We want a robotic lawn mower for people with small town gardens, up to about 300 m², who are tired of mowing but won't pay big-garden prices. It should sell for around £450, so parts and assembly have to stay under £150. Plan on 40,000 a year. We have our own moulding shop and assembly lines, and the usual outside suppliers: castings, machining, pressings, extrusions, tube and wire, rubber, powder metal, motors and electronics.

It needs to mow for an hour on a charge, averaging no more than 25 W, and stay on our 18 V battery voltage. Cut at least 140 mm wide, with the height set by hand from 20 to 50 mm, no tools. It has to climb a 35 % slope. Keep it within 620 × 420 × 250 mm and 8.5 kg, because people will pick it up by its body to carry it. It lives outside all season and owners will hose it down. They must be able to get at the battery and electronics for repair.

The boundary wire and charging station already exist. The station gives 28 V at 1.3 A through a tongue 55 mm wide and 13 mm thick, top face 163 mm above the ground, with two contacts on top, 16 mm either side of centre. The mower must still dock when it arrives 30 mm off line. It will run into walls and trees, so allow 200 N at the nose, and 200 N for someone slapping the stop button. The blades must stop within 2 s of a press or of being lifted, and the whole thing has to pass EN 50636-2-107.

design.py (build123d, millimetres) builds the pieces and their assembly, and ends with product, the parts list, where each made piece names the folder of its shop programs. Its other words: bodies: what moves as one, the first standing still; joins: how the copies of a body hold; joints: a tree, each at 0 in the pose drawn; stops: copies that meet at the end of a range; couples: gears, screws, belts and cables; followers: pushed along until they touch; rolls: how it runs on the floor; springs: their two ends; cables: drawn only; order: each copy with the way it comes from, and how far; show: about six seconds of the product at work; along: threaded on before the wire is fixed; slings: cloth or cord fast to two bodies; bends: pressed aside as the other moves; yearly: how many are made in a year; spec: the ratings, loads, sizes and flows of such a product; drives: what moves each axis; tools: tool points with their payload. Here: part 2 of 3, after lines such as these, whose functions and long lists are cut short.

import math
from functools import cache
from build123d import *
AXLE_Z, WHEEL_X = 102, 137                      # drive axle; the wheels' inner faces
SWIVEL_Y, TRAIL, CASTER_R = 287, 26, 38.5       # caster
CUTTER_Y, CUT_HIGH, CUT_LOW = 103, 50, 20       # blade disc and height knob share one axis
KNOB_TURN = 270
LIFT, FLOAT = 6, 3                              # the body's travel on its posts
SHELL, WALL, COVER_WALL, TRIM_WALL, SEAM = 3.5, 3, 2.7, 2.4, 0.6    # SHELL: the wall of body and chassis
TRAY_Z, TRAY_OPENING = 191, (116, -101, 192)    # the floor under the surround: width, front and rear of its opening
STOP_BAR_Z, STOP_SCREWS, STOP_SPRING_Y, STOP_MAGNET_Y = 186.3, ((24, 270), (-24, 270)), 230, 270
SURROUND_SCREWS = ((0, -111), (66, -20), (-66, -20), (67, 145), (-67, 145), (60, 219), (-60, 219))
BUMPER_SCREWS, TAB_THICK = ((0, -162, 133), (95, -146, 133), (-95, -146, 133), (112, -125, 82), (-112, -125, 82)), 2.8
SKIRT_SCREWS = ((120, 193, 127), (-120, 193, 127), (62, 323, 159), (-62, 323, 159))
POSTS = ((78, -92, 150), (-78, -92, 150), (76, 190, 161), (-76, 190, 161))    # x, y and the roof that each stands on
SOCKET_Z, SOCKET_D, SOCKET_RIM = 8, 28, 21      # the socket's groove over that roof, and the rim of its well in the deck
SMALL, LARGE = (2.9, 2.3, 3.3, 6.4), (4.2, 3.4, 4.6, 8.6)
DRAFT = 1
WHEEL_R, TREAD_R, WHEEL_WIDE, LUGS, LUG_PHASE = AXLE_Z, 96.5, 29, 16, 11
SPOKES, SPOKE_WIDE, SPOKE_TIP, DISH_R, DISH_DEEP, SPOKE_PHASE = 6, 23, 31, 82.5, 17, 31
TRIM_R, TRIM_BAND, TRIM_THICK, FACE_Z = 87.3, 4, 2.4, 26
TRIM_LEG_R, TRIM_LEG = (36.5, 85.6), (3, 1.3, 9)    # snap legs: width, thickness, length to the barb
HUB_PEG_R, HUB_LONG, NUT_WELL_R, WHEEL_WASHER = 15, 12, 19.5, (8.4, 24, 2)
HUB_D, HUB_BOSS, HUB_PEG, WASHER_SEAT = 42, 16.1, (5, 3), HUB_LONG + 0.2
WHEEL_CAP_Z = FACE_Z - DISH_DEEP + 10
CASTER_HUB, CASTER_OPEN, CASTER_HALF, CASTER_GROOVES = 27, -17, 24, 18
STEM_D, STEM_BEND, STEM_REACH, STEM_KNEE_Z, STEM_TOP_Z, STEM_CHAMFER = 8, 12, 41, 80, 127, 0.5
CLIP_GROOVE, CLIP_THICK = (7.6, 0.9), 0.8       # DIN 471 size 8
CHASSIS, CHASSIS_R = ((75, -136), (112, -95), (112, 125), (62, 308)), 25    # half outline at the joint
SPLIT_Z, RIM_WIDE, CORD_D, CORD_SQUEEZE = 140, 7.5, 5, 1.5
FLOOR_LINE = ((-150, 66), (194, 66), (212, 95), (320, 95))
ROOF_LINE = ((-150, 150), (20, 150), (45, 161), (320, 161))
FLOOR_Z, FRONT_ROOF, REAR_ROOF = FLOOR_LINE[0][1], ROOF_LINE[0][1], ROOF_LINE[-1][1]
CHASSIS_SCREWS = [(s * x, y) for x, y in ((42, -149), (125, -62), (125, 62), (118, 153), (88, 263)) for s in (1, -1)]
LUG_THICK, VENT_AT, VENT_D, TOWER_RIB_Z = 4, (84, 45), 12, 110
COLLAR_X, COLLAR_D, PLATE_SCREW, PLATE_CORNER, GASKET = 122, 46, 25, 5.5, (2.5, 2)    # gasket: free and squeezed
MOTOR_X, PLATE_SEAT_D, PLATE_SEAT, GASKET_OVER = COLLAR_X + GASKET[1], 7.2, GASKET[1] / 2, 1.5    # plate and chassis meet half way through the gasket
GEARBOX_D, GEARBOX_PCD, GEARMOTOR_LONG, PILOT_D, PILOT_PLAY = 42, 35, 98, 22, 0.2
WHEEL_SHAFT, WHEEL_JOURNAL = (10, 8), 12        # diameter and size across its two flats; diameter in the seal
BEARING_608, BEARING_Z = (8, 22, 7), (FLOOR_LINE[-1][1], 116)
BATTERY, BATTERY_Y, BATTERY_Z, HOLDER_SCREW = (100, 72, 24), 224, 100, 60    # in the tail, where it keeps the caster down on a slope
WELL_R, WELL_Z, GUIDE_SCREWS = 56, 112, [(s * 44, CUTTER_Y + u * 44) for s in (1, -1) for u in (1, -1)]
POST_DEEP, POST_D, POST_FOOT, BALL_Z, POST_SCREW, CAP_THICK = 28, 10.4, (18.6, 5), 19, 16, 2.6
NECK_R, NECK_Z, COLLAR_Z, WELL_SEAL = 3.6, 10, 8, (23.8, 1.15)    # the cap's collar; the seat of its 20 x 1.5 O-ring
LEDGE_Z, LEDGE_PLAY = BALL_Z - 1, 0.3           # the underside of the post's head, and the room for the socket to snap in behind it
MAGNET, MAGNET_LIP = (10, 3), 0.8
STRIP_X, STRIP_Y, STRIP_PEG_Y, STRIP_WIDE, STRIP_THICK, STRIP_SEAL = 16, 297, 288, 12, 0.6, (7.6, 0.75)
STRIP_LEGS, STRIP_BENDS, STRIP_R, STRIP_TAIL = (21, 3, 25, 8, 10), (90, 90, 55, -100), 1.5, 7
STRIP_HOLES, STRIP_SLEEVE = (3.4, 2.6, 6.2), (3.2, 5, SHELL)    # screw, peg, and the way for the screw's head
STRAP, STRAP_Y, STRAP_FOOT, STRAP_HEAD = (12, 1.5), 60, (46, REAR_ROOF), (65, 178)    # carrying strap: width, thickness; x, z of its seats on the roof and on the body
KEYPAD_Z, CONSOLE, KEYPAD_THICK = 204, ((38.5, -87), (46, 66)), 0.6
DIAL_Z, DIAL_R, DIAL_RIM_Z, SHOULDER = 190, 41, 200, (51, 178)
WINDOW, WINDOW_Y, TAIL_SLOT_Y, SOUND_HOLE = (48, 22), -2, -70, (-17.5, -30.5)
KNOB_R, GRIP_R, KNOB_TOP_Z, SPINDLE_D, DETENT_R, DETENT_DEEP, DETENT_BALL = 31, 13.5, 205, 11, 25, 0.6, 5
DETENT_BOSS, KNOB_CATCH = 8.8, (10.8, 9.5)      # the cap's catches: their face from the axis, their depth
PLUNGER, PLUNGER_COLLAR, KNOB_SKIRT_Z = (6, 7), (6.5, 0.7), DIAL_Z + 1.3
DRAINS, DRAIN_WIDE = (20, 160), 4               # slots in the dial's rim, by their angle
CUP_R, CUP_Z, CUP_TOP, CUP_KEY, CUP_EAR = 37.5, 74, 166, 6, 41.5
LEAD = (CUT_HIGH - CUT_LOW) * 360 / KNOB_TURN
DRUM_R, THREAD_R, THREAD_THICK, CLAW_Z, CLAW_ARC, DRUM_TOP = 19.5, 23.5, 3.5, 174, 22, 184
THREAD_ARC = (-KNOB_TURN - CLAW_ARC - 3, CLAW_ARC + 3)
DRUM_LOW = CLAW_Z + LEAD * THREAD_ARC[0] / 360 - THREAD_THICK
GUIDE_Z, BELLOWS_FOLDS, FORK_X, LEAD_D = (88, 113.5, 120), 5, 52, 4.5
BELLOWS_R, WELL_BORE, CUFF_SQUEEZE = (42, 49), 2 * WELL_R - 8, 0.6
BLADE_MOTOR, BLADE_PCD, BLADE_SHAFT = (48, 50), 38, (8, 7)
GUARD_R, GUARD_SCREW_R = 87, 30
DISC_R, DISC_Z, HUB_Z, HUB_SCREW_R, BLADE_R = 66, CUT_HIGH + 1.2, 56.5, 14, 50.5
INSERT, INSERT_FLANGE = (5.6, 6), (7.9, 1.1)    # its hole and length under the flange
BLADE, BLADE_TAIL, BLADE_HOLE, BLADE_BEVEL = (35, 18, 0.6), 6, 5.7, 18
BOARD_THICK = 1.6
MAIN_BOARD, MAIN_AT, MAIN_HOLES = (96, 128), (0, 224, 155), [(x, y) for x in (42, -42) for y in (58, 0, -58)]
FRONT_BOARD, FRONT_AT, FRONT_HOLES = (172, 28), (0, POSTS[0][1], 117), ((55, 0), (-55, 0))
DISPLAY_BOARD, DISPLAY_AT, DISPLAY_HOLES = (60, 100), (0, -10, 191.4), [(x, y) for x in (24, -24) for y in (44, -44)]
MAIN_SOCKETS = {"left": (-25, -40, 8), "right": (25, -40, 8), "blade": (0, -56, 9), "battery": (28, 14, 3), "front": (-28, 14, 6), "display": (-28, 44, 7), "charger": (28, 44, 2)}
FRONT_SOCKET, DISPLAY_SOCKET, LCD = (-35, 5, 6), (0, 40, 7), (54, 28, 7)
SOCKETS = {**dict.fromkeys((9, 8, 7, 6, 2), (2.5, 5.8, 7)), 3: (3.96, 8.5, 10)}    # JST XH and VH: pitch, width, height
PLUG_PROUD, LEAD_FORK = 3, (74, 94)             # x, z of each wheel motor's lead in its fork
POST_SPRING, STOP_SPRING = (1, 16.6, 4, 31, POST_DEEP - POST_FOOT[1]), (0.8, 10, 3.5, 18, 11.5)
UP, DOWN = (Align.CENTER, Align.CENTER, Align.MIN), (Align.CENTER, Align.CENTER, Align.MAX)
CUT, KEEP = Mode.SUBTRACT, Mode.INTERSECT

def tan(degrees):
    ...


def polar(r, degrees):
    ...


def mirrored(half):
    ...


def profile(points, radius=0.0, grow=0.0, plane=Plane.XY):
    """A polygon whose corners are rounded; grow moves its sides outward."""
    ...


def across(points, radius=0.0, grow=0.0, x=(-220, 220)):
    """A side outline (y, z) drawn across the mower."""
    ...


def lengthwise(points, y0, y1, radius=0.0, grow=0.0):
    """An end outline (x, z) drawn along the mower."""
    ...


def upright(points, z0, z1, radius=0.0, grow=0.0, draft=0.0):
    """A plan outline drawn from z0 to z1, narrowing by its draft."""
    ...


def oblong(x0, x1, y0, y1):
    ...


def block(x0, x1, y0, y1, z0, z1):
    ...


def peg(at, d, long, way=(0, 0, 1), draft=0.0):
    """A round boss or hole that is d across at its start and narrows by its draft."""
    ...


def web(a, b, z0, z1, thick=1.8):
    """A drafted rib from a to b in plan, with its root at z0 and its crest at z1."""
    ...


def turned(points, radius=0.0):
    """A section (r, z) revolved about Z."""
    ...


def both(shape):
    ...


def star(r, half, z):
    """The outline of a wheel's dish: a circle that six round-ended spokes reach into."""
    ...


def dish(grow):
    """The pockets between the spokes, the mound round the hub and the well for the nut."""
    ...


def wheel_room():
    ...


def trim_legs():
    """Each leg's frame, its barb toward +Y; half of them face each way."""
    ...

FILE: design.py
def make_drive_wheel():
    middle = WHEEL_WIDE / 2
    with BuildPart() as wheel:
        with BuildSketch(Plane.XZ):
            Polygon((0, 0), (TREAD_R, 0), (TREAD_R + 0.3, middle), (TREAD_R, WHEEL_WIDE - 2), (TREAD_R - 2, WHEEL_WIDE), (TRIM_R + 0.8, WHEEL_WIDE - 1), (TRIM_R + 0.3, FACE_Z), (0, FACE_Z), align=None)
        revolve(axis=Axis.Z)
        add([dish(0), wheel_room()], mode=CUT)
        # Two staggered rows of lugs.
        tip = math.sqrt(WHEEL_R ** 2 - 1.6 ** 2)
        rows = [upright(((TREAD_R - 1.5, -2.3), (tip, -1.6), (tip, 1.6), (TREAD_R - 1.5, 2.3)), middle, z, draft=0.8) for z in (WHEEL_WIDE - 0.5, -1.5)]
        add([lug.rotate(Axis.Z, LUG_PHASE + (k + n / 2) * 360 / LUGS) for n, lug in enumerate(rows) for k in range(LUGS)])
        # Ribs to the tread, the sleeve round the hub, and a boss with a window for each of the trim's legs
        add([web(polar(DISH_R + 0.5, (k + n) * 360 / SPOKES), polar(TREAD_R - 2, (k + n) * 360 / SPOKES), FACE_Z - 0.4, 16) for k in range(SPOKES) for n in (0.33, 0.67)])
        wide, thick, long = TRIM_LEG
        add([*(peg((0, -0.3, FACE_Z - 1), 6.2, 1 - long, draft=DRAFT).moved(place) for place in trim_legs()), peg((0, 0, 5), 22.4, HUB_LONG - 4.8, draft=1)])
        window = upright(oblong(-wide / 2 - 0.15, wide / 2 + 0.15, -thick / 2 - 0.7, thick / 2 + 0.1), FACE_Z - long, FACE_Z, draft=-0.6)
        add([peg((0, 0, 0), 16.5, 14, draft=0.6), *(peg((*polar(HUB_PEG_R, a), 2), 5.2, 5) for a in range(0, 360, 90)), *(window.moved(place) for place in trim_legs())], mode=CUT)
    return wheel.part


def make_wheel_trim():
    slot = SPOKE_WIDE - 1 - 2 * TRIM_BAND
    wide, thick, long = TRIM_LEG
    with BuildPart() as trim:
        with BuildSketch():
            Circle(TRIM_R)
            add(Face(star(DISH_R + 0.5, SPOKE_WIDE / 2 - 0.5, 0)), mode=CUT)
            with Locations([Location((*polar(72, k * 360 / SPOKES), 0), k * 360 / SPOKES) for k in range(1, SPOKES)]):
                SlotOverall(60, slot, mode=CUT)
        extrude(amount=TRIM_THICK)
        face = thick / 2
        leg = across(((-face - 0.05, 0), (0.1 - face, -long - 2), (face - 0.3, -long - 2), (face + 0.6, -long - 0.45), (face + 0.6, -long), (face, -long), (face, 0)), x=(-wide, wide))
        leg &= upright(oblong(-wide / 2, wide / 2, -wide, wide), 0, -long - 2, draft=0.6)
        add([leg.moved(place) for place in trim_legs()])
    return trim.part


def make_wheel_cap():
    r, catch = NUT_WELL_R - 0.15, HUB_LONG + 0.3 - WHEEL_CAP_Z
    grip = WHEEL_WASHER[1] / 2 + 0.1
    with BuildPart() as cap:
        with BuildSketch(Plane.XZ):
            # A sleeve whose bead snaps behind the wheel's washer
            sleeve = ((grip - 0.2, 6.1), (grip, catch), (grip - 0.55, catch - 0.55), (grip + 0.2, catch - 2.4), (grip + 1.2, catch - 2.4), (grip + 1.5, 6.1))
            Polygon((r - 1.8, -3), (r - 0.4, -3), (r, -2.5), (r, 0), (22, 0), (21.8, 2), (19.2, 3), (17.2, 8), (0, 8.6), (0, 6.5), *sleeve, (15.6, 6), (r - 2, 1.5), align=None)
        revolve(axis=Axis.Z)
        add([upright(oblong(-15, 15, -3, 3), -10, 4.5, draft=DRAFT).rotate(Axis.Z, turn) for turn in (0, 90)], mode=CUT)
    return cap.part


def hub_bore(z0, z1):
    return two_flats(WHEEL_SHAFT[0] + 0.06, WHEEL_SHAFT[1] + 0.06, z0, z1)


def make_wheel_hub():
    """Steel from the shaft's shoulder to the washer, so the nut's load passes through no plastic."""
    with BuildPart() as hub:
        Cylinder(HUB_D / 2, WALL, align=UP)
        Cylinder(HUB_BOSS / 2, WASHER_SEAT, align=UP)
        with Locations((0, 0, WALL)), PolarLocations(HUB_PEG_R, 4):
            Cylinder(HUB_PEG[0] / 2, HUB_PEG[1], align=UP)
        add(hub_bore(0, WASHER_SEAT), mode=CUT)
    return hub.part


def make_caster_wheel():
    edge = CASTER_R - 1.6
    with BuildPart() as wheel:
        with BuildSketch(Plane.XZ):
            with BuildLine():
                ThreePointArc((edge, CASTER_OPEN), (CASTER_R, 0), (edge, -CASTER_OPEN))
                RadiusArc((edge, -CASTER_OPEN), (29, CASTER_HALF), -8.5)
                Polyline((29, CASTER_HALF), (19, CASTER_HALF + 0.4), (18.6, CASTER_HALF - 0.6), (14, CASTER_HALF - 0.4), (8, CASTER_HUB), (STEM_D / 2 + 0.1, CASTER_HUB), (STEM_D / 2 + 0.1, -14), (6.6, -14),
                         (7.2, CASTER_HALF - 1), (13, CASTER_HALF - 3.2), (28.5, CASTER_HALF - 2.8), (edge - 2.8, 15.5), (edge - 2.3, CASTER_OPEN + 2.6),
                         (edge - 2.8, CASTER_OPEN + 2.1), (edge - 2.8, CASTER_OPEN + 1.5), (edge - 2.3, CASTER_OPEN), (edge, CASTER_OPEN))
            make_face()
        revolve(axis=Axis.Z)
        # Cross grooves, deepest at the crown.
        groove = [upright(((edge + 0.4, -0.8), (CASTER_R + 1, -1.9), (CASTER_R + 1, 1.9), (edge + 0.4, 0.8)), 0, z, draft=-0.8) for z in (-20, 20)]
        add([half.rotate(Axis.Z, (k + 0.5) * 360 / CASTER_GROOVES) for half in groove for k in range(CASTER_GROOVES)], mode=CUT)
    return wheel.part


def make_caster_cap():
    """Snaps behind the bead in the wheel's rim and covers the clip."""
    edge = CASTER_R - 1.6
    with BuildPart() as cap:
        with BuildSketch(Plane.XZ):
            with BuildLine():
                RadiusArc((edge, 1), (29, 7), -8.5)
                Polyline((29, 7), (19, 7.2), (18.6, 8), (0, 8.2), (0, 5.7), (28.5, 4.6), (edge - 5.4, 3.2), (edge - 4.5, 1), (edge - 4.3, -5), (edge - 3.1, -5), (edge - 2.4, -3.2), (edge - 2.4, -2.55),
                         (edge - 2.9, -2.05), (edge - 2.9, 0), (edge, 0), (edge, 1))
            make_face()
        revolve(axis=Axis.Z)
    return cap.part


# ================================================================ chassis
def flatted(d, over_flat, z0, z1, draft=0.0):
    """A shaft or bore with one flat, on its +X side."""
    return peg((0, 0, z0), d, z1 - z0, draft=-draft) & upright(oblong(-d, over_flat - d / 2, -d, d), z0, z1, draft=-draft)


def two_flats(d, across_flats, z0, z1, draft=0.0):
    return peg((0, 0, z0), d, z1 - z0, draft=-draft) & upright(oblong(-across_flats / 2, across_flats / 2, -d, d), z0, z1, draft=-draft)


def plan(z0, z1, grow=0.0, draft=0.0):
    return upright(mirrored(CHASSIS), z0, z1, CHASSIS_R, grow, draft)


def tub(inset=0.0):
    """The lower chassis, filled: the floor rises over the caster, and a well rises round the cutting unit."""
    well = peg((0, CUTTER_Y, FLOOR_Z - 1), 2 * (WELL_R + inset), WELL_Z - FLOOR_Z + 1 - SHELL + inset, draft=DRAFT)
    return (plan(SPLIT_Z + inset, FLOOR_Z - 1, -inset, 1.5) & across([*FLOOR_LINE, (320, 200), (-150, 200)], 10, -inset)).cut(well)


def collar_bosses():
    return [(u * PLATE_SCREW, AXLE_Z + v * PLATE_SCREW) for u in (1, -1) for v in (1, -1)]


def make_lower_chassis():
    battery_x, battery_y, battery_top = BATTERY[0] / 2 + 1.3, BATTERY[1] / 2 + 1.3, BATTERY_Z + BATTERY[2]
    floor, tail_floor = FLOOR_Z + SHELL - 0.5, BEARING_Z[0] + 2.5
    front, rear = BATTERY_Y - battery_y, BATTERY_Y + battery_y
    with BuildPart() as chassis:
        add(tub())
        # The rim with its channel for the sealing cord, and ten screw lugs outside it.
        add([plan(SPLIT_Z, SPLIT_Z - CORD_D - 2.5, RIM_WIDE, DRAFT), *(peg((*at, SPLIT_Z), 13.5, -LUG_THICK, draft=DRAFT) for at in CHASSIS_SCREWS)])
        # A collar with four bosses for each gearmotor's plate.
        collar = [peg((COLLAR_X, 0, AXLE_Z), COLLAR_D + 6.6, -14, (1, 0, 0), -DRAFT), *(peg((COLLAR_X, y, z), LARGE[3], -14, (1, 0, 0), -DRAFT) for y, z in collar_bosses())]
        collar += [peg((COLLAR_X, y, z), PLATE_SEAT_D, PLATE_SEAT, (1, 0, 0), DRAFT) for y, z in collar_bosses()]
        collar += [web(polar(25, a), polar(33, a), -14, 0, 3.4).moved(Location((COLLAR_X, 0, AXLE_Z), (0, 90, 0))) for a in range(45, 360, 90)]
        add([half for shape in collar for half in both(shape)])
        add([tub(SHELL), plan(SPLIT_Z, SPLIT_Z - CORD_D, CORD_D + 0.1, DRAFT).cut(plan(SPLIT_Z + 1, SPLIT_Z - CORD_D - 1, -0.1, -DRAFT))], mode=CUT)
        # Caster tower, bosses for the cup guide and the battery holder, the battery's bed and fence, floor ribs.
        add([peg((0, SWIVEL_Y, BEARING_Z[0] + 1), BEARING_608[1] + 6.2, BEARING_Z[1] + BEARING_608[2] - BEARING_Z[0] - 1, draft=0.6),
             *(peg((*at, GUIDE_Z[1]), LARGE[3], floor - GUIDE_Z[1], draft=-0.6).cut(peg((0, CUTTER_Y, 60), 2 * WELL_R + 2, 50)) for at in GUIDE_SCREWS),
             *(peg((s * HOLDER_SCREW, BATTERY_Y, battery_top), LARGE[3], tail_floor - battery_top, draft=-0.6) for s in (1, -1))])
        ribs = [web((x, front), (x, rear), floor, BATTERY_Z, 2.4) & tub(WALL / 2) for x in (-30, 30)]
        for s in (1, -1):
            ribs += [web((s * 12, front), (s * 40, front), floor, TOWER_RIB_Z, 2.4), web((s * battery_x, BATTERY_Y - 10), (s * battery_x, BATTERY_Y + 28), tail_floor, TOWER_RIB_Z),
                     web((s * 108.5, 22), (0, 22), floor, 75), web((s * (WELL_R + 1), CUTTER_Y), (s * 108.5, CUTTER_Y), floor, 75), web((s * 12.5, SWIVEL_Y), (s * 63, SWIVEL_Y), tail_floor, TOWER_RIB_Z)]
        # An open fork in each side bay holds a wheel motor's lead, with its service loop, down and away from the seal.
        x, z = LEAD_FORK
        ribs += [prong for u in (1, -1) for prong in both(web((x + u * (LEAD_D / 2 + 1.2), CUTTER_Y - 5), (x + u * (LEAD_D / 2 + 1.2), CUTTER_Y + 5), floor, z + LEAD_D, 2.6))]
        # The battery's rear fence runs from wall to wall and braces the caster tower.
        add([*ribs, web((-72, rear), (72, rear), tail_floor, TOWER_RIB_Z), web((0, rear), (0, SWIVEL_Y - 12.5), tail_floor, 106)])
        holes = [peg((0, CUTTER_Y, WELL_Z - 5), WELL_BORE, 6), peg((*VENT_AT, FLOOR_Z - 1), VENT_D, 5), peg((0, SWIVEL_Y, BEARING_Z[1] + 1), 19.6, -20, draft=0.6),
                 *(peg((0, SWIVEL_Y, z), BEARING_608[1] - 0.08, BEARING_608[2]) for z in BEARING_Z), *(peg((*at, SPLIT_Z - 6), LARGE[2], 7) for at in CHASSIS_SCREWS),
                 *(peg((*at, GUIDE_Z[1]), LARGE[1], -13, draft=0.6) for at in GUIDE_SCREWS), *(peg((*at, FLOOR_Z), 4.6, 32, draft=0.6) for at in GUIDE_SCREWS),
                 *(peg((s * HOLDER_SCREW, BATTERY_Y, battery_top), LARGE[1], tail_floor - battery_top, draft=0.6) for s in (1, -1))]
        holes += [half for y, z in collar_bosses() for half in both(peg((COLLAR_X + PLATE_SEAT, y, z), LARGE[1], -12, (1, 0, 0), 0.6))]
        add(holes + both(peg((COLLAR_X, 0, AXLE_Z), COLLAR_D + 0.2, -18, (1, 0, 0), 0.6)), mode=CUT)
    return chassis.part


def lid(inset=0.0):
    """The upper chassis, filled: two roof levels, the keypad's console, and the tower with the knob's dial."""
    roof = plan(SPLIT_Z - inset, REAR_ROOF + 1, -inset, 3) & across([*ROOF_LINE, (320, 100), (-150, 100)], 10, -inset)
    towers = [upright(mirrored(CONSOLE), KEYPAD_Z - inset, FRONT_ROOF - 4, 36, -inset, -2), peg((0, CUTTER_Y, SHOULDER[1] - inset), 2 * (SHOULDER[0] - inset), -30, draft=-2),
              peg((0, CUTTER_Y, DIAL_RIM_Z), 2 * (DIAL_R + SHELL - inset), -30, draft=-DRAFT)]
    return roof.fuse(*towers).cut(peg((0, CUTTER_Y, DIAL_Z - inset), 2 * (DIAL_R - 0.3 + inset), 20, draft=-DRAFT))


def board_posts():
    """Each board screw: x, y, the boss's tip and the roof that it hangs from."""
    return ([(x, MAIN_AT[1] + y, MAIN_AT[2], REAR_ROOF) for x, y in MAIN_HOLES] + [(x, FRONT_AT[1] + y, FRONT_AT[2], FRONT_ROOF) for x, y in FRONT_HOLES]
            + [(x, DISPLAY_AT[1] + y, DISPLAY_AT[2] + BOARD_THICK, KEYPAD_Z) for x, y in DISPLAY_HOLES])


def post_screws():
    return [(x, y + s * POST_SCREW, z) for x, y, z in POSTS for s in (1, -1)]

def make_upper_chassis():
    dial = Location((0, CUTTER_Y, DIAL_Z))
    with BuildPart() as chassis:
        add(lid())
        # The flange with the tongue that presses the cord, and the bosses of the ten chassis screws.
        add([plan(SPLIT_Z, SPLIT_Z + WALL, RIM_WIDE, DRAFT), plan(SPLIT_Z - CORD_SQUEEZE, SPLIT_Z + 1, 4).cut(plan(SPLIT_Z - 2, SPLIT_Z + 2, 1)),
             *(peg((*at, SPLIT_Z), 13.5, WALL, draft=DRAFT) for at in CHASSIS_SCREWS), *(peg((*at, SPLIT_Z + 1), LARGE[3] + 0.3, 14.5, draft=0.6) for at in CHASSIS_SCREWS)])
        add(lid(SHELL), mode=CUT)
        # Wells for the posts, which their caps seal; bosses for their caps and for the boards; the spindle's bush; pegs for the contact strips.
        add([*(peg((x, y, z - 1), POST_FOOT[0] + 6.6, -POST_DEEP - 1.5, draft=0.6) for x, y, z in POSTS), *(peg((x, y, z - 1), SMALL[3] + 1.8, -8.4, draft=0.6) for x, y, z in post_screws()),
             *(peg((x, y, tip), SMALL[3], roof - tip - 1, draft=-0.6) for x, y, tip, roof in board_posts()), peg((0, CUTTER_Y, DIAL_Z + 1), 19.4, DRUM_TOP + 0.2 - DIAL_Z - 1, draft=0.6),
             *(peg((s * STRIP_X, STRIP_PEG_Y, REAR_ROOF - 1), 2.4, 3) for s in (1, -1))])
        # A blind boss under the roof for each carrying strap
        add([peg((s * STRAP_FOOT[0], STRAP_Y, REAR_ROOF - 1), LARGE[3] + 0.3, -14, draft=0.6) for s in (1, -1)])
        # The main board hangs close under the roof, so its bosses go on above it. One arc stops the knob's detent boss both ways.
        add([peg((x, MAIN_AT[1] + y, MAIN_AT[2] + 10.7), SMALL[3] + 0.4, -5.5, draft=-DRAFT) for x, y in MAIN_HOLES])
        add((peg((0, 0, -1), 2 * DETENT_R + 3, 4).cut(peg((0, 0, -1), 2 * DETENT_R - 3, 4)) & block(DETENT_BOSS / 2 + 0.04, 30, -30, -DETENT_BOSS / 2 - 0.04, -1, 3)).moved(dial))
        holes = [*(peg((x, y, z), POST_FOOT[0] + 1.4, -POST_DEEP, draft=0.6) for x, y, z in POSTS), *(peg((*at, z), SMALL[1], -7.6, draft=0.6) for *at, z in post_screws()),
                 *(peg((x, y, tip), SMALL[1], min(max(roof - tip - 2.3, 8.7), 26), draft=0.6) for x, y, tip, roof in board_posts()), *(peg((*at, SPLIT_Z), LARGE[1], 13, draft=0.6) for at in CHASSIS_SCREWS),
                 peg((0, CUTTER_Y, DRUM_TOP), SPINDLE_D + 0.35, 8, draft=0.6), peg((0, CUTTER_Y, DIAL_Z + 1), SPINDLE_D + 3.3, -2.6), *(peg((s * STRIP_X, STRIP_Y, REAR_ROOF - 4), STRIP_SLEEVE[1] + 0.1, 5) for s in (1, -1)),
                 block(-WINDOW[0] / 2, WINDOW[0] / 2, WINDOW_Y - WINDOW[1] / 2, WINDOW_Y + WINDOW[1] / 2, KEYPAD_Z - 4, KEYPAD_Z + 1), block(-7, 7, TAIL_SLOT_Y - 1.2, TAIL_SLOT_Y + 1.2, KEYPAD_Z - 4, KEYPAD_Z + 1),
                 *(peg((s * STRIP_X, STRIP_Y, REAR_ROOF), STRIP_SEAL[0], -STRIP_SEAL[1]) for s in (1, -1)), peg((*SOUND_HOLE, KEYPAD_Z), 4, -SHELL)]    # the buzzer sounds through the keypad's foil
        holes += [peg(at, WELL_SEAL[0], -WELL_SEAL[1]) for at in POSTS]
        holes += [peg((s * STRAP_FOOT[0], STRAP_Y, REAR_ROOF), LARGE[1], -13, draft=0.6) for s in (1, -1)]
        holes += [upright(oblong(DIAL_R - 1.5, DIAL_R + 6, -DRAIN_WIDE / 2, DRAIN_WIDE / 2), -0.4, 11, draft=-DRAFT).rotate(Axis.Z, angle).moved(dial) for angle in DRAINS]
        # A tick and a detent dimple for every 5 mm of cutting height.
        for angle in range(0, KNOB_TURN + 1, 45):
            ball = Solid.make_sphere(DETENT_BALL / 2 + 0.1, Plane((DETENT_R, 0, DETENT_BALL / 2 + 0.1 - DETENT_DEEP), x_dir=(0, 0, 1), z_dir=(1, 0, 0)))
            holes += [shape.rotate(Axis.Z, angle).moved(dial) for shape in (ball, block(KNOB_R + 2.5, DIAL_R - 2, -0.6, 0.6, -0.4, 1))]
        add(holes, mode=CUT)
    return chassis.part


def plate_sketch(grow, hole):
    side = 2 * (PLATE_SCREW + PLATE_CORNER + grow)
    with BuildSketch() as outline:
        RectangleRounded(side, side, PLATE_CORNER)
        with GridLocations(2 * PLATE_SCREW, 2 * PLATE_SCREW, 2, 2):
            Circle(hole / 2, mode=CUT)
    return outline.sketch


def make_motor_plate():
    with BuildPart() as plate:
        extrude(plate_sketch(0, LARGE[2]), WALL)
        with GridLocations(2 * PLATE_SCREW, 2 * PLATE_SCREW, 2, 2):    # seats that bear on the chassis and set the gasket's squeeze
            Cylinder(PLATE_SEAT_D / 2, PLATE_SEAT, align=DOWN)
            Cylinder(LARGE[2] / 2, PLATE_SEAT, align=DOWN, mode=CUT)
        add(peg((0, 0, 0), COLLAR_D - 0.1, -GASKET[1] - 2, draft=0.6))
        add(peg((0, 0, 0), GEARBOX_D + 0.4, -GASKET[1] - 2, draft=-0.6), mode=CUT)
        add([peg((0, 0, WALL), PILOT_D + 5.4, 8, draft=0.6), *(web(polar(12, a), polar(29, a), WALL, 8) for a in range(45, 360, 90))])
        with Locations((0, 0, WALL + 8)):
            Hole(PILOT_D / 2)    # the 12 x 22 x 7 shaft seal
        Cylinder((PILOT_D + PILOT_PLAY) / 2, WALL, align=UP, mode=CUT)    # the gearbox's pilot
        with Locations((0, 0, WALL)), PolarLocations(GEARBOX_PCD / 2, 4):
            Hole(2.2)
    return plate.part


def make_motor_gasket():
    with BuildPart() as gasket:
        extrude(plate_sketch(GASKET_OVER, PLATE_SEAT_D + 0.2), GASKET[0])
        Hole(COLLAR_D / 2 + 0.2)
    return gasket.part


def make_battery_holder():
    with BuildPart() as holder:
        with BuildSketch():
            SlotCenterToCenter(2 * HOLDER_SCREW, 22)
            RectangleRounded(30, 60, 5)
            with GridLocations(2 * HOLDER_SCREW, 0, 2, 1):
                Circle(LARGE[2] / 2, mode=CUT)
        extrude(amount=2.6)
        add([web((-HOLDER_SCREW, y), (HOLDER_SCREW, y), 2, 6.5) for y in (-8, 8)])
    return holder.part


def make_contact_strip():
    """A plated leaf, folded back over its screw. Its dip bears on the station's tongue, which the port holds 3 to 5 mm higher; its tip lies above the throat."""
    at, heading, sides = Vector(STRIP_TAIL, STRIP_THICK), 180, ([], [])
    for leg, bend in zip(STRIP_LEGS, (*STRIP_BENDS, 0)):
        way, normal = Vector(*polar(1, heading)), Vector(*polar(STRIP_THICK, heading + 90))
        end = at + way * leg
        centre = end + normal.normalized() * (-STRIP_R if bend > 0 else STRIP_R + STRIP_THICK)
        swing = lambda p, angle: centre + (p - centre).rotate(Axis.Z, -angle)
        for edges, shift in zip(sides, (Vector(), normal)):
            edges.append(Edge.make_line(at + shift, end + shift))
            edges += [Edge.make_three_point_arc(*(swing(end + shift, bend * k / 2) for k in range(3)))] if bend else []
        at, heading = swing(end, bend), heading - bend
    with BuildPart() as strip:
        with BuildSketch(Plane.YZ):
            add(Face(Wire([*sides[0], *sides[1], *(Edge.make_line(sides[0][k] @ -k, sides[1][k] @ -k) for k in (0, -1))])))
        extrude(amount=STRIP_WIDE / 2, both=True)
        add([peg((0, y, z), d, 4) for (y, z), d in zip(((0, -1), (STRIP_PEG_Y - STRIP_Y, -1), (0, 5)), STRIP_HOLES)], mode=CUT)
    return strip.part


def stem_points():
    return [Vector(0, 0, STEM_TOP_Z), Vector(0, 0, STEM_KNEE_Z), Vector(STEM_REACH, 0, STEM_KNEE_Z), Vector(STEM_REACH, -TRAIL, CASTER_R), Vector(CASTER_OPEN - 1, -TRAIL, CASTER_R)]


def stem_grooves():
    """Where each clip's groove starts: two along Z at the bearings, two along X beside the wheel, whose nylon hub has room to swell."""
    return (BEARING_Z[0] - CLIP_GROOVE[1], BEARING_Z[1] + BEARING_608[2] + 0.1), (CASTER_HUB + 0.2, -14.8 - CLIP_GROOVE[1])


def make_caster_stem():
    with BuildPart() as stem:
        with BuildLine() as path:
            FilletPolyline(*stem_points(), radius=STEM_BEND)
        with BuildSketch(Plane.XY.offset(STEM_TOP_Z)):
            Circle(STEM_D / 2)
        sweep(path=path.wire())
        chamfer([face.edge() for face in stem.faces().filter_by(GeomType.PLANE)], STEM_CHAMFER)
        groove = lambda at, way: peg(at, STEM_D + 2, CLIP_GROOVE[1], way).cut(peg(at, *CLIP_GROOVE, way))
        upper, lower = stem_grooves()
        add([groove((0, 0, z), (0, 0, 1)) for z in upper] + [groove((x, -TRAIL, CASTER_R), (1, 0, 0)) for x in lower], mode=CUT)
    return stem.part


# ================================================================ body suspension
def ledge(z):
    """The underside of the post's head in section, from the neck out to the ball."""
    return (NECK_R, z - 0.1), (4.6, z), (4.95, BALL_Z - 0.7)


def make_post():
    """Lifted by its body, the mower hangs on the ledges under the four heads. The front posts carry a magnet, which snaps in behind a lip."""
    foot, seat, grip = POST_FOOT[1] - POST_DEEP, MAGNET_LIP - POST_DEEP, MAGNET[0] / 2 - 0.02
    with BuildPart() as post:
        with BuildSketch(Plane.XZ):
            with BuildLine():
                Polyline((0, BALL_Z + 4.8), (0, BALL_Z + 2), (1.8, BALL_Z + 2), (2.4, seat + MAGNET[1]), (grip, seat + MAGNET[1]), (grip, seat), (grip - 0.24, seat - 0.1), (grip - 0.24, seat - 0.3),
                         (grip + 0.1, -POST_DEEP), (POST_FOOT[0] / 2, -POST_DEEP),
                         (POST_FOOT[0] / 2, foot - 1.5), (POST_FOOT[0] / 2 - 0.3, foot), (POST_D / 2, foot), (POST_D / 2, NECK_Z - 2), (NECK_R, NECK_Z), *ledge(LEDGE_Z))
                ThreePointArc(ledge(LEDGE_Z)[-1], (5, BALL_Z), (1.4, BALL_Z + 4.8))
                Line((1.4, BALL_Z + 4.8), (0, BALL_Z + 4.8))
            make_face()
        revolve(axis=Axis.Z)
    return post.part


def make_post_cap():
    """Guides the post and seals its well. Its collar stands up inside the socket, so water on the roof can't reach the bore."""
    reach = POST_DEEP - POST_FOOT[1] - LIFT
    with BuildPart() as cap:
        with BuildSketch():
            Circle(13)
            SlotCenterToCenter(2 * POST_SCREW, 10, rotation=90)
            with GridLocations(0, 2 * POST_SCREW, 1, 2):
                Circle(SMALL[2] / 2, mode=CUT)
        extrude(amount=CAP_THICK)
        add([peg((0, 0, 0), POST_D + 3.9, -reach, draft=0.6), peg((0, 0, CAP_THICK), POST_D + 3.6, COLLAR_Z - CAP_THICK, draft=DRAFT), peg((0, 0, 0), POST_FOOT[0] + 1.2, -2).cut(peg((0, 0, 0), POST_SPRING[1] + 0.8, -2))])
        add([peg((0, 0, 0), POST_D + 0.25, to, draft=-0.55) for to in (-reach, COLLAR_Z)], mode=CUT)
    return cap.part


def make_post_socket():
    """A closed bell of EPDM, 60 Shore A. It snaps behind the post's head and keeps the rain off the post; the body hangs on its rim, and its thin wall shears in a collision."""
    r, low, high = SOCKET_D / 2, SOCKET_Z, SOCKET_Z + WALL
    with BuildPart() as socket:
        with BuildSketch(Plane.XZ):
            with BuildLine():
                Polyline((1.4, BALL_Z + 4.8), (0, BALL_Z + 4.8), (0, BALL_Z + 6.6), (4, BALL_Z + 6.6), (7.6, BALL_Z + 4), (r - 1.8, high + 1.8), (r + 1, high + 0.8), (r + 1, high), (r, high), (r, low),
                         (r + 2, low), (r + 2, low - 2), (r - 3, low - 2), (r - 3.3, high + 0.5), (7.4, BALL_Z - 0.6), (6.5, BALL_Z - 0.6), (6.2, BALL_Z - 5.5), (NECK_R + 1, BALL_Z - 5.5),
                         (NECK_R, BALL_Z - 4.5), *ledge(LEDGE_Z - LEDGE_PLAY))
                ThreePointArc(ledge(LEDGE_Z)[-1], (5, BALL_Z), (1.4, BALL_Z + 4.8))
            make_face()
        revolve(axis=Axis.Z)
    return socket.part


# ================================================================ cutting unit and its knob
def helical(r0, r1, z0, z1, start, end):
    """The section r0 to r1, z0 to z1 over the claw's height, swept along the height screw's helix from one angle to another."""
    z = CLAW_Z + LEAD * start / 360
    path = Edge.make_helix(LEAD, LEAD * (end - start) / 360, THREAD_R, (0, 0, z))
    return Solid.sweep(profile(oblong(r0, r1, z + z0, z + z1), plane=Plane.XZ), path, is_frenet=True).rotate(Axis.Z, start)


def drum_relief():
    """The draft on the step where the drum's wall starts again."""
    return across(((-0.5, CLAW_Z + 0.5), (0.05, CLAW_Z + 0.5), (0.8, DRUM_LOW - 2), (-0.5, DRUM_LOW - 2)), x=(10, THREAD_R + 2)).rotate(Axis.Z, THREAD_ARC[1])


def make_height_screw():
    with BuildPart() as screw:
        add(peg((0, 0, DRUM_LOW), 2 * DRUM_R, DRUM_TOP - DRUM_LOW, draft=0.8))
        # The drum's wall ends at the thread, which is a single flight of less than one turn.
        add(helical(DRUM_R - 5, DRUM_R + 2, -39.5, 0, *THREAD_ARC), mode=CUT)
        add(drum_relief(), mode=CUT)
        add(helical(DRUM_R - 3.4, THREAD_R, -THREAD_THICK / 2, THREAD_THICK / 2, *THREAD_ARC))
        add(peg((0, 0, DRUM_LOW - 1), 2 * DRUM_R - 5, DRUM_TOP - DRUM_LOW - 1.5, draft=0.8), mode=CUT)
        add([peg((0, 0, DRUM_TOP), SPINDLE_D, DIAL_Z + 1 - DRUM_TOP, draft=0.55), flatted(SPINDLE_D - 0.3, SPINDLE_D - 1.8, DIAL_Z + 1, DIAL_Z + 7, -0.55)])
        add(peg((0, 0, DIAL_Z + 7), LARGE[1], -13, draft=0.6), mode=CUT)
    return screw.part


def claw_arcs():
    return (-CLAW_ARC, -1), (1, CLAW_ARC)


def make_height_nut():
    bore = THREAD_R + 0.5
    with BuildPart() as nut:
        with BuildSketch(Plane.XY.offset(CUP_TOP)):
            Circle(CUP_R)
            SlotCenterToCenter(2 * CUP_EAR, 8)
            with GridLocations(2 * CUP_EAR, 0, 2, 1):
                Circle(SMALL[2] / 2, mode=CUT)
            with Locations((0, -30.5)):    # the motor's lead and its plug
                SlotOverall(24, 6.4, mode=CUT)
        extrude(amount=WALL)
        add([peg((0, 0, CUP_TOP + WALL), 2 * bore + 5, 11.5, draft=DRAFT), peg((0, 0, CUP_TOP), 2 * CUP_R - 5.4, -2.5).cut(peg((0, 0, CUP_TOP), 2 * CUP_R - 9, -2.5), block(-16, 16, -40, 0, 160, 170))])
        add(peg((0, 0, CUP_TOP), 2 * bore + 0.3, 15, draft=0.6), mode=CUT)
        # The claw: one lug rides on the flight, the other runs under it.
        upper, lower = claw_arcs()
        add([helical(DRUM_R + 0.5, bore + 1, THREAD_THICK / 2 + 0.03, THREAD_THICK / 2 + 3.5, *upper), helical(DRUM_R + 0.5, bore + 1, -THREAD_THICK / 2 - 3.5, -THREAD_THICK / 2 - 0.3, *lower)])
    return nut.part


def guard_screws():
    return [polar(GUARD_SCREW_R, a) for a in range(30, 360, 60)]


def make_motor_cup():
    with BuildPart() as cup:
        add([peg((0, 0, CUP_Z), 2 * CUP_R, CUP_TOP - CUP_Z), peg((0, 0, CUP_Z), PILOT_D + 5.4, -8, draft=0.6)])
        # Two keys that run in the guide, and two ears for the nut.
        key = upright(((-CUP_KEY / 2, CUP_R - 1), (CUP_KEY / 2, CUP_R - 1), (CUP_KEY / 2 - 0.1, CUP_R + 1.6), (0.1 - CUP_KEY / 2, CUP_R + 1.6)), GUIDE_Z[0] - 4, CUP_TOP - 2)
        add([key, key.rotate(Axis.Z, 180), *both(peg((CUP_EAR, 0, CUP_TOP), SMALL[3] + 0.6, -11)), *both(block(CUP_R - 1, CUP_EAR, -2, 2, CUP_TOP - 11, CUP_TOP))])
        add(peg((0, 0, CUP_TOP), 2 * CUP_R - 5, CUP_Z + WALL - CUP_TOP, draft=0.55), mode=CUT)
        add([peg((*at, CUP_Z + 1), SMALL[3] + 2.6, 9.5, draft=0.6) for at in guard_screws()])
        add([peg((0, 0, CUP_Z - 9), PILOT_D, 9), peg((0, 0, CUP_Z), PILOT_D + PILOT_PLAY, 4), *(peg((*polar(BLADE_PCD / 2, a), CUP_Z - 1), 3.4, 5) for a in range(0, 360, 90)), *(peg((*at, CUP_Z), SMALL[1], 8, draft=0.6) for at in guard_screws()),
             *both(peg((CUP_EAR, 0, CUP_TOP), SMALL[1], -8.5, draft=0.6))], mode=CUT)
    return cup.part


def make_cup_guide():
    low, flange, top = GUIDE_Z
    bore = CUP_R + 0.25
    with BuildPart() as guide:
        with BuildSketch(Plane.XY.offset(flange)):
            Circle(WELL_R + 2)
            with Locations([(x, y - CUTTER_Y) for x, y in GUIDE_SCREWS]):
                Circle(6.5)
                Circle(LARGE[2] / 2, mode=CUT)
        extrude(amount=WALL)
        add([peg((0, 0, flange), 2 * bore + 5.6, low - flange, draft=0.6), peg((0, 0, flange + WALL), 2 * bore + 5.6, top - flange - WALL, draft=DRAFT)])
        # The spigot that backs the bellows' cuff in the bore of the well.
        add(peg((0, 0, flange), 2 * BELLOWS_R[1], WELL_Z - SHELL - flange, draft=0.6).cut(peg((0, 0, flange), 2 * BELLOWS_R[1] - 4.4, WELL_Z - SHELL - flange, draft=-0.6)))
        # A fork that holds the blade motor's lead at the end of its slack loop.
        add([upright(oblong(x - 1.1, x + 1.1, -4, 4), flange + WALL, flange + WALL + 8, draft=0.6) for x in (FORK_X - LEAD_D / 2 - 1, FORK_X + LEAD_D / 2 + 1)])
        slot = oblong(-CUP_KEY / 2 - 0.15, CUP_KEY / 2 + 0.15, -bore - 3.2, bore + 3.2)
        add([peg((0, 0, flange), 2 * bore, z - flange, draft=-0.55) for z in (low, top)] + [upright(slot, flange, z, draft=-0.55) for z in (low, top)], mode=CUT)
    return guide.part


def bellows_line():
    """The inside of the bellows, from its lower lip to its cuff."""
    low, high, cones = CUP_Z + 0.4, WELL_Z - 4, 2 * BELLOWS_FOLDS + 1
    return [(BELLOWS_R[k % 2], low + (high - low) * k / cones) for k in range(cones + 1)]


def make_bellows():
    """It seals by two beads: the cuff's is squeezed into the bore of the well, and the lip's against the cup by the guard. The flange only holds the cuff up."""
    inside = bellows_line()
    (r, low), (cuff, high), bead = inside[0], inside[-1], WELL_BORE / 2 + CUFF_SQUEEZE
    top = (bead, high + 1.8), (bead, high + 2.8), (cuff + 2.4, high + 3.5), (cuff + 2.4, WELL_Z), (WELL_R + 1, WELL_Z), (WELL_R + 1, GUIDE_Z[1]), (cuff, GUIDE_Z[1])
    lip = (CUP_R + 1, CUP_Z), (CUP_R - 1.2, CUP_Z), (CUP_R - 1.5, low), (CUP_R - 3, low), (CUP_R - 3, low - 2), (r + 1.5, low - 2)
    with BuildPart() as bellows:
        with BuildSketch(Plane.XZ):
            Polygon(*lip, *((x + 2.4, z) for x, z in inside), *top, *inside[::-1], align=None)
        revolve(axis=Axis.Z)
    return bellows.part


def make_guard():
    with BuildPart() as guard:
        with BuildSketch(Plane.XZ):
            Polygon((23.5, CUP_Z), (CUP_R - 3.3, CUP_Z), (CUP_R - 3.2, CUP_Z - 1.6), (43, CUP_Z - 1.6), (53, 63), (GUARD_R - 3, 63), (GUARD_R - 0.6, 60.5), (GUARD_R, 54), (GUARD_R - 2.3, 54), (GUARD_R - 2.9, 59.5), (GUARD_R - 4, 60.5),
                    (52, 60.5), (42, CUP_Z - 4), (CUP_R - 3.6, CUP_Z - 4), (CUP_R - 4.4, CUP_Z - 2.5), (23.5, CUP_Z - 2.5), align=None)
        revolve(axis=Axis.Z)
        with Locations([(*at, CUP_Z) for at in guard_screws()]):
            Hole(SMALL[2] / 2)
    return guard.part


def hub_screws():
    return [polar(HUB_SCREW_R, 60 + k * 120) for k in range(3)]


def make_disc_hub():
    with BuildPart() as hub:
        add([peg((0, 0, HUB_Z), 38, WALL), peg((0, 0, HUB_Z + WALL), 13.6, 5, draft=DRAFT), peg((0, 0, HUB_Z), 10.8, -2), *(peg((*at, HUB_Z + WALL), SMALL[3], 5, draft=DRAFT) for at in hub_screws())])
        add([flatted(BLADE_SHAFT[0] + 0.05, BLADE_SHAFT[1] + 0.05, HUB_Z + 2, HUB_Z + 9, 0.55), peg((0, 0, HUB_Z), 4.4, 3), peg((0, 0, HUB_Z), 7.6, -2), *(peg((*at, HUB_Z), SMALL[1], 8, draft=0.6) for at in hub_screws())], mode=CUT)
    return hub.part


def blade_pivots():
    return [polar(BLADE_R, k * 120) for k in range(3)]


def make_blade_disc():
    with BuildPart() as disc:
        with BuildSketch(Plane.XZ):
            Polygon((5.5, HUB_Z), (23, HUB_Z), (29, DISC_Z + 2.5), (DISC_R - 2.6, DISC_Z + 2.5), (DISC_R - 2.2, DISC_Z + 6.5), (DISC_R - 0.2, DISC_Z + 6.5), (DISC_R, DISC_Z), (28, DISC_Z), (22, HUB_Z - 2.5), (5.5, HUB_Z - 2.5), align=None)
        revolve(axis=Axis.Z)
        add([*(peg((*at, DISC_Z + 1), 12.4, INSERT[1] - 1, draft=DRAFT) for at in blade_pivots()), *(web(polar(23, a), polar(DISC_R - 1.5, a), DISC_Z + 2.3, HUB_Z - 0.2, 1.6) for a in range(30, 360, 60))])
        add([*(peg((*at, DISC_Z), *INSERT) for at in blade_pivots()), *(peg((*at, HUB_Z - 3), SMALL[2], 4) for at in hub_screws())], mode=CUT)
    return disc.part


def make_blade():
    long, wide, thick = BLADE
    with BuildPart() as blade:
        with BuildSketch(Plane.YZ.offset(-BLADE_TAIL)):
            Polygon((-wide / 2, 0), (wide / 2, 0), (wide / 2 - thick / tan(BLADE_BEVEL), thick), (thick / tan(BLADE_BEVEL) - wide / 2, thick), align=None)
        extrude(amount=long)
        Hole(BLADE_HOLE / 2)
    return blade.part


def pointer(grow=0.0):
    with BuildSketch() as outline:
        Circle(GRIP_R + grow)
        with Locations((DETENT_R / 2, 0)):
            SlotCenterToCenter(DETENT_R, 9.6 + 2 * grow)
    return outline.sketch


def make_height_knob():
    hub, skirt, top = DIAL_Z + 1, KNOB_SKIRT_Z, DIAL_Z + 8
    with BuildPart() as knob:
        with BuildSketch(Plane.XZ):
            Polygon((0, hub), (8.2, hub), (8.4, top - 2.4), (KNOB_R - 2.6, top - 2.8), (KNOB_R - 2.2, skirt), (KNOB_R, skirt), (KNOB_R - 0.4, top - 1.5), (KNOB_R - 1.8, top - 0.3), (GRIP_R - 1, top), (0, top), align=None)
        revolve(axis=Axis.Z)
        add([peg((0, 0, KNOB_TOP_Z), 2 * GRIP_R, -8, draft=-DRAFT), upright(oblong(0, DETENT_R + 4.8, -4.8, 4.8), KNOB_TOP_Z, top - 1.5, 4.2, draft=-DRAFT),
             upright(oblong(2 - KNOB_R, 0, -4.8, 4.8), KNOB_TOP_Z - 2, top - 1.5, 4.2, draft=-DRAFT), peg((DETENT_R, 0, skirt), DETENT_BOSS, 5, draft=-DRAFT)])
        # The grip's tail is cored out; a lead-in finds the spindle's flat, and the spring plunger has its seat
        add([upright(oblong(4.6 - KNOB_R, -GRIP_R - 0.5, -2.6, 2.6), top - 4, KNOB_TOP_Z - 4.5, 2, draft=DRAFT), flatted(SPINDLE_D + 1.5, SPINDLE_D, hub, hub + 0.9, -45),
             peg((DETENT_R, 0, skirt), PLUNGER[0] + 0.08, 1.5, draft=0.6), peg((DETENT_R, 0, skirt), PLUNGER[0] - 0.08, PLUNGER[1] - PLUNGER_COLLAR[1] + 0.2)], mode=CUT)
        add([upright(oblong(-2.3, 2.3, s * 8.7, s * (KNOB_CATCH[0] + 0.1)), top + 2, top - 4, draft=-0.6) for s in (1, -1)], mode=CUT)    # windows for the cap's catches
        add([peg((0, 0, KNOB_TOP_Z), 2 * GRIP_R - 4.4, -5.5, draft=0.6), peg((0, 0, top - 2), LARGE[2], 5), flatted(SPINDLE_D - 0.1, SPINDLE_D - 1.6, hub, DIAL_Z + 7, -0.55),
             peg((DETENT_R, 0, skirt), DETENT_BALL + 0.4, KNOB_TOP_Z - 2.5 - skirt, draft=0.55), upright(oblong(GRIP_R + 0.5, DETENT_R - 4.6, -2.6, 2.6), top - 4, KNOB_TOP_Z - 2.5, 2, draft=DRAFT)], mode=CUT)
    return knob.part


def make_knob_cap():
    with BuildPart() as cap:
        extrude(pointer(), 2)
        chamfer(cap.faces().sort_by(Axis.Z)[-1].edges(), 0.5)
        add(peg((0, 0, 0), 2 * GRIP_R - 4.7, -2.8, draft=0.6))
        Cylinder(GRIP_R - 3.8, 2.8, align=DOWN, mode=CUT)
        Box(7, 2 * GRIP_R, 2.8, align=DOWN, mode=CUT)
        r, deep = KNOB_CATCH
        catch = across(((r - 1.3, 0), (r - 1.1, -deep - 2), (r - 0.1, -deep - 2), (r + 0.6, -deep - 0.6), (r + 0.6, -deep + 0.05), (r, -deep + 0.05), (r, 0)), x=(-3, 3)) & upright(oblong(-2.1, 2.1, 0, GRIP_R), 0, -deep - 2, draft=0.6)
        add([catch, catch.rotate(Axis.Z, 180)])
    return cap.part


# ================================================================ boards and springs
def make_board(size, holes):
    with BuildPart() as board:
        with BuildSketch():
            Rectangle(*size)
            with Locations(list(holes)):
                Circle(1.6, mode=CUT)
        extrude(amount=BOARD_THICK)
    return board.part


def make_main_board():
    x, y, ways = MAIN_SOCKETS["battery"]
    with BuildPart() as board:
        add(make_board(MAIN_BOARD, MAIN_HOLES))
        with Locations((x, y, BOARD_THICK)), GridLocations(SOCKETS[ways][0], 0, ways, 1):
            Hole(0.85)
    return board.part


def make_front_board():
    return make_board(FRONT_BOARD, FRONT_HOLES)


def make_display_board():
    return make_board(DISPLAY_BOARD, DISPLAY_HOLES)


def make_ring(bore, outer, high):
    with BuildPart() as part:
        Cylinder(outer / 2, high, align=UP)
        Hole(bore / 2)
    return part.part


def make_coil(wire, outer, coils, free, fitted):
    return make_ring(outer - 2 * wire, outer, fitted)


def make_post_spring():
    return make_coil(*POST_SPRING)


def make_stop_spring():
    return make_coil(*STOP_SPRING)


# ================================================================ bought parts
def make_tapping_screw(d, long):
    head, high = 1.9 * d, 0.83 * d
    with BuildPart() as screw:
        add(turned(((0, -long), (0.1 * d, -long), (d / 2, 0.8 * d - long), (d / 2, 0), (head / 2, 0), (head / 2, 0.55 * high), (0.33 * head, high), (0, high))))
        with BuildSketch(Plane.XY.offset(high)):
            RegularPolygon(0.42 * d, 6)
        extrude(amount=-0.6 * high, mode=CUT)
    return screw.part


def make_cap_screw(d, long, head, high, key, shoulder=(0, 0)):
    with BuildPart() as screw:
        Cylinder(d / 2, long + shoulder[1], align=DOWN)
        Cylinder(head / 2, high, align=UP)
        if shoulder[1]:
            Cylinder(shoulder[0] / 2, shoulder[1], align=DOWN)
        with BuildSketch(Plane.XY.offset(high)):
            RegularPolygon(key / 2, 6, major_radius=False)
        extrude(amount=-0.6 * high, mode=CUT)
    return screw.part


def make_lock_nut(d, flats, high):
    with BuildPart() as nut:
        with BuildSketch():
            RegularPolygon(flats / 2, 6, major_radius=False)
        extrude(amount=0.74 * high)
        Cylinder(0.46 * flats, high, align=UP)
        Hole(d / 2)
    return nut.part


def make_insert():
    with BuildPart() as insert:
        Cylinder(INSERT[0] / 2, INSERT[1], align=UP)
        with Locations((0, 0, INSERT[1])):
            Cylinder(INSERT_FLANGE[0] / 2, INSERT_FLANGE[1], align=UP)
        Hole(2)
    return insert.part


def make_plunger():
    with BuildPart() as plunger:
        Cylinder(PLUNGER[0] / 2, PLUNGER[1], align=UP)
        chamfer(plunger.edges().sort_by(Axis.Z)[-1], 0.3)
        Cylinder(PLUNGER_COLLAR[0] / 2, PLUNGER_COLLAR[1], align=UP)
        Cylinder(DETENT_BALL / 2 + 0.05, PLUNGER[1] - 0.5, align=UP, mode=CUT)
    return plunger.part


def make_rod(d, long):
    with BuildPart() as rod:
        Cylinder(d / 2, long, align=UP)
        chamfer(rod.edges().filter_by(GeomType.CIRCLE), 0.2)
    return rod.part


def make_ball(d):
    with BuildPart() as ball:
        Sphere(d / 2)
    return ball.part


def make_o_ring(bore, cord):
    with BuildPart() as o_ring:
        Torus((bore + cord) / 2, cord / 2)
    return o_ring.part


def make_clip():
    with BuildPart() as clip:
        with BuildSketch():
            Circle(CLIP_GROOVE[0] / 2 + 1.4)
            with GridLocations(0, 3.2, 1, 2), Locations((5.2, 0)):
                Circle(1.4)
                Circle(0.6, mode=CUT)
            Circle(CLIP_GROOVE[0] / 2, mode=CUT)
            Rectangle(8, 0.6, align=(Align.MIN, Align.CENTER), mode=CUT)
        extrude(amount=CLIP_THICK)
    return clip.part


def make_shaft_seal(d):
    with BuildPart() as seal:
        add(turned(((d / 2 + 1, 0), (11, 0), (11, 7), (9.6, 7), (9.6, 1.5), (d / 2 + 2, 1.5), (d / 2 + 2, 6), (d / 2 + 0.8, 6), (d / 2, 4.8), (d / 2, 4.4))))
    return seal.part


def make_gearmotor():
    with BuildPart() as motor:
        Cylinder(GEARBOX_D / 2, 48, align=DOWN)
        Cylinder(GEARBOX_D / 2 - 2, GEARMOTOR_LONG, align=DOWN)
        Cylinder(PILOT_D / 2 - 0.03, 2, align=UP)
        add([peg((0, 0, 2), WHEEL_JOURNAL + 0.06, -24), *(peg((*polar(GEARBOX_PCD / 2, a), 0), 4, -9) for a in range(0, 360, 90))], mode=CUT)
    return motor.part


def make_gearmotor_shaft():
    shoulder = WHEEL_X - MOTOR_X
    with BuildPart() as shaft:
        add([peg((0, 0, shoulder), WHEEL_JOURNAL, -shoulder - 21.9), two_flats(*WHEEL_SHAFT, shoulder, shoulder + HUB_LONG - 0.5), peg((0, 0, shoulder + HUB_LONG - 0.5), 8, 13)])
    return shaft.part


def make_blade_motor():
    with BuildPart() as motor:
        Cylinder(BLADE_MOTOR[0] / 2, BLADE_MOTOR[1], align=UP)
        chamfer(motor.edges().sort_by(Axis.Z)[-1], 2)
        Cylinder(PILOT_D / 2 - 0.03, 2, align=DOWN)
        add([peg((0, 0, -2), BLADE_SHAFT[0] + 0.06, 45), *(peg((*polar(BLADE_PCD / 2, a), 0), 3, 8.5) for a in range(0, 360, 90))], mode=CUT)
    return motor.part


def make_blade_shaft():
    tip = HUB_Z + 2 - CUP_Z - WALL
    with BuildPart() as shaft:
        add([flatted(*BLADE_SHAFT, tip, tip + 6.5), peg((0, 0, tip + 6.5), BLADE_SHAFT[0], 42.9 - tip - 6.5)])
        add(peg((0, 0, tip), 4, 11), mode=CUT)
    return shaft.part


def make_battery():
    with BuildPart() as pack:
        Box(*BATTERY, align=UP)
        fillet(pack.edges(), 4)
    return pack.part

def make_sealing_cord():
    with BuildPart() as cord:
        path = profile(mirrored(CHASSIS), CHASSIS_R, CORD_D / 2).outer_wire()
        with BuildSketch(Plane(path @ 0, z_dir=path % 0)):
            Circle(CORD_D / 2)
        sweep(path=path)
    return cord.part


def make_vent():
    with BuildPart() as vent:
        add(turned(((0, -3), (7, -3), (8, -2), (8, 0), (VENT_D / 2, 0), (VENT_D / 2, SHELL), (VENT_D / 2 + 0.35, SHELL), (VENT_D / 2 - 0.3, 6), (5, 6), (5, -1), (0, -1))))
    return vent.part


def make_tower_cap():
    with BuildPart() as cap:
        Cylinder(15, 20.5, align=UP)
        fillet(cap.edges().sort_by(Axis.Z)[-1], 1.5)
        Cylinder(13.5, 19, align=UP, mode=CUT)
    return cap.part


def make_carrying_strap():
    """Webbing from the roof up through the deck's opening to the body, drawn at rest with its slack in a fold."""
    (x0, z0), (x1, z1), (wide, thick) = STRAP_FOOT, STRAP_HEAD, STRAP
    fold = z1 + 3
    under = (x0 - 6, z0), (x0 + 6 + thick, z0), (x0 + 6 + thick, fold), (x1 - 8, fold), (x1 - 6, z1), (x1 + 6, z1)
    over = (x1 + 6, z1 + thick), (x1 - 5.2, z1 + thick), (x1 - 7.2, fold + thick), (x0 + 6, fold + thick), (x0 + 6, z0 + thick), (x0 - 6, z0 + thick)
    with BuildPart() as strap:
        add(lengthwise((*under, *over), -wide / 2, wide / 2))
        add([peg((x, 0, z - 1), LARGE[2], 4) for x, z in (STRAP_FOOT, STRAP_HEAD)], mode=CUT)
    return strap.part


def make_keypad():
    with BuildPart() as keypad:
        with BuildSketch():
            add(profile(mirrored(CONSOLE), 36, -1.5))
            with Locations((0, CUTTER_Y)):
                Circle(DIAL_R + SHELL, mode=CUT)
            with Locations((0, WINDOW_Y)):
                Rectangle(*WINDOW, mode=CUT)
        extrude(amount=KEYPAD_THICK)
        # Embossed keys: on and off, GO, OK, the ring of four arrows, back and menu.
        with BuildSketch():
            with Locations((0, -47)):
                Circle(18.5)
                Circle(9.5, mode=CUT)
                Circle(7)
            with Locations((28, -31), (-28, -31)):
                Ellipse(7, 8.5)
            with Locations((24, -63), (-24, -63)):
                Circle(4.5)
        extrude(amount=KEYPAD_THICK + 0.6)
    return keypad.part


def make_slab(x, y, z):
    with BuildPart() as slab:
        Box(x, y, z, align=UP)
    return slab.part


def make_socket(ways):
    pitch, wide, high = SOCKETS[ways]
    with BuildPart() as socket:
        Box(pitch * (ways - 1) + 4.9, wide, high, align=UP)
        add([block(-pitch * (ways - 1) / 2 - 1.6, pitch * (ways - 1) / 2 + 1.6, 0.85 - wide / 2, wide / 2 - 0.85, 2, high), block(-0.6, 0.6, 0, wide, 3, high)], mode=CUT)
    return socket.part


def make_plug(ways):
    pitch, wide, high = SOCKETS[ways]
    with BuildPart() as plug:
        add([block(-pitch * (ways - 1) / 2 - 1.6, pitch * (ways - 1) / 2 + 1.6, 0.83 - wide / 2, wide / 2 - 0.83, 2, high + PLUG_PROUD), block(-0.5, 0.5, 0, wide / 2, 3.2, high + PLUG_PROUD)])
    return plug.part


def make_ring_terminal():
    with BuildPart() as terminal:
        Cylinder(3, 0.8, align=UP)
        add([block(2, 7, -1.5, 1.5, 0, 0.8), peg((6.5, 0, 1.7), 3.4, 6, (1, 0, 0))])
        Hole(1.6)
    return terminal.part


# ================================================================ places
SIDES = (1, -1)    # left, right
UPSIDE_DOWN = Rot(0, 180, 0)
CUTTER = Pos(0, CUTTER_Y, 0)
MAIN_PLACE, FRONT_PLACE, DISPLAY_PLACE = Pos(*MAIN_AT) * UPSIDE_DOWN, Pos(*FRONT_AT) * UPSIDE_DOWN, Pos(*DISPLAY_AT)
CASTER_AXLE = Location((0, SWIVEL_Y - TRAIL, CASTER_R), (0, 90, 0))
DETENT_Z = DIAL_Z + DETENT_BALL / 2 - DETENT_DEEP


def on_axle(side, x, turn=0):
    """On the drive axle, x from the middle, with +Z outward."""
    return Pos(side * x, 0, AXLE_Z) * Rot(0, side * 90, 0) * Rot(0, 0, turn)


def from_below(x, y, z):
    return Pos(x, y, z) * UPSIDE_DOWN


def connector_places(ways):
    """Every socket with that many ways: on the main board, then on the front and display boards."""
    places = [MAIN_PLACE * Pos(x, y, BOARD_THICK) for x, y, n in MAIN_SOCKETS.values() if n == ways]
    return places + [FRONT_PLACE * Pos(*FRONT_SOCKET[:2], BOARD_THICK)] * (ways == FRONT_SOCKET[2]) + [DISPLAY_PLACE * Pos(*DISPLAY_SOCKET[:2], 0) * UPSIDE_DOWN] * (ways == DISPLAY_SOCKET[2])


def small_screw_places():
    """The 2.9 mm screws, by what they fasten."""
    return {"board": [from_below(x, y, tip - BOARD_THICK) for x, y, tip, _ in board_posts()],
            "post cap": [Pos(x, y, z + CAP_THICK) for x, y, z in post_screws()],
            "nut": [Pos(s * CUP_EAR, CUTTER_Y, CUP_TOP + WALL) for s in SIDES],
            "guard": [CUTTER * from_below(*at, CUP_Z - 2.5) for at in guard_screws()],
            "disc": [CUTTER * from_below(*at, HUB_Z - 2.5) for at in hub_screws()],
            "surround": [from_below(*at, TRAY_Z - COVER_WALL) for at in SURROUND_SCREWS],
            "bar": [from_below(*at, STOP_BAR_Z - 0.3 - TRIM_WALL) for at in STOP_SCREWS],
            "stop": [from_below(0, STOP_SPRING_Y, TRAY_Z - COVER_WALL - 0.8)]}


def large_screw_places():
    """The 4.2 mm screws, by what they fasten."""
    plate = lambda side: [on_axle(side, MOTOR_X + WALL) * Pos(u * PLATE_SCREW, v * PLATE_SCREW) for u in SIDES for v in SIDES]
    return {"chassis": [from_below(*at, SPLIT_Z - LUG_THICK) for at in CHASSIS_SCREWS], "left plate": plate(1), "right plate": plate(-1),
            "guide": [Pos(*at, GUIDE_Z[1] + WALL) for at in GUIDE_SCREWS],
            "holder": [Pos(s * HOLDER_SCREW, BATTERY_Y, BATTERY_Z + BATTERY[2] + 2.6) for s in SIDES],
            "knob": [Pos(0, CUTTER_Y, KNOB_TOP_Z - 5.5)],
            "bumper": [from_below(x, y, z - TAB_THICK) for x, y, z in BUMPER_SCREWS],
            "skirt": [from_below(x, y, z - TAB_THICK) for x, y, z in SKIRT_SCREWS],
            "strap foot": [Pos(s * STRAP_FOOT[0], STRAP_Y, STRAP_FOOT[1] + STRAP[1]) for s in SIDES],
            "strap head": [Pos(s * STRAP_HEAD[0], STRAP_Y, STRAP_HEAD[1] + STRAP[1]) for s in SIDES]}


if __name__ == "__main__":
    small_screw, large_screw = make_tapping_screw(SMALL[0], 9.5), make_tapping_screw(LARGE[0], 13)
    m4_screw, m3_screw, blade_screw = make_cap_screw(4, 10, 7, 4, 3), make_cap_screw(3, 10, 5.5, 3, 2.5), make_cap_screw(4, 5, 9, 2, 2.5, (BLADE_HOLE - 0.2, DISC_Z - CUT_HIGH))
    gearmotor, gearmotor_shaft, motor_plate, gasket, wheel_seal = make_gearmotor(), make_gearmotor_shaft(), make_motor_plate(), make_motor_gasket(), make_shaft_seal(WHEEL_JOURNAL)
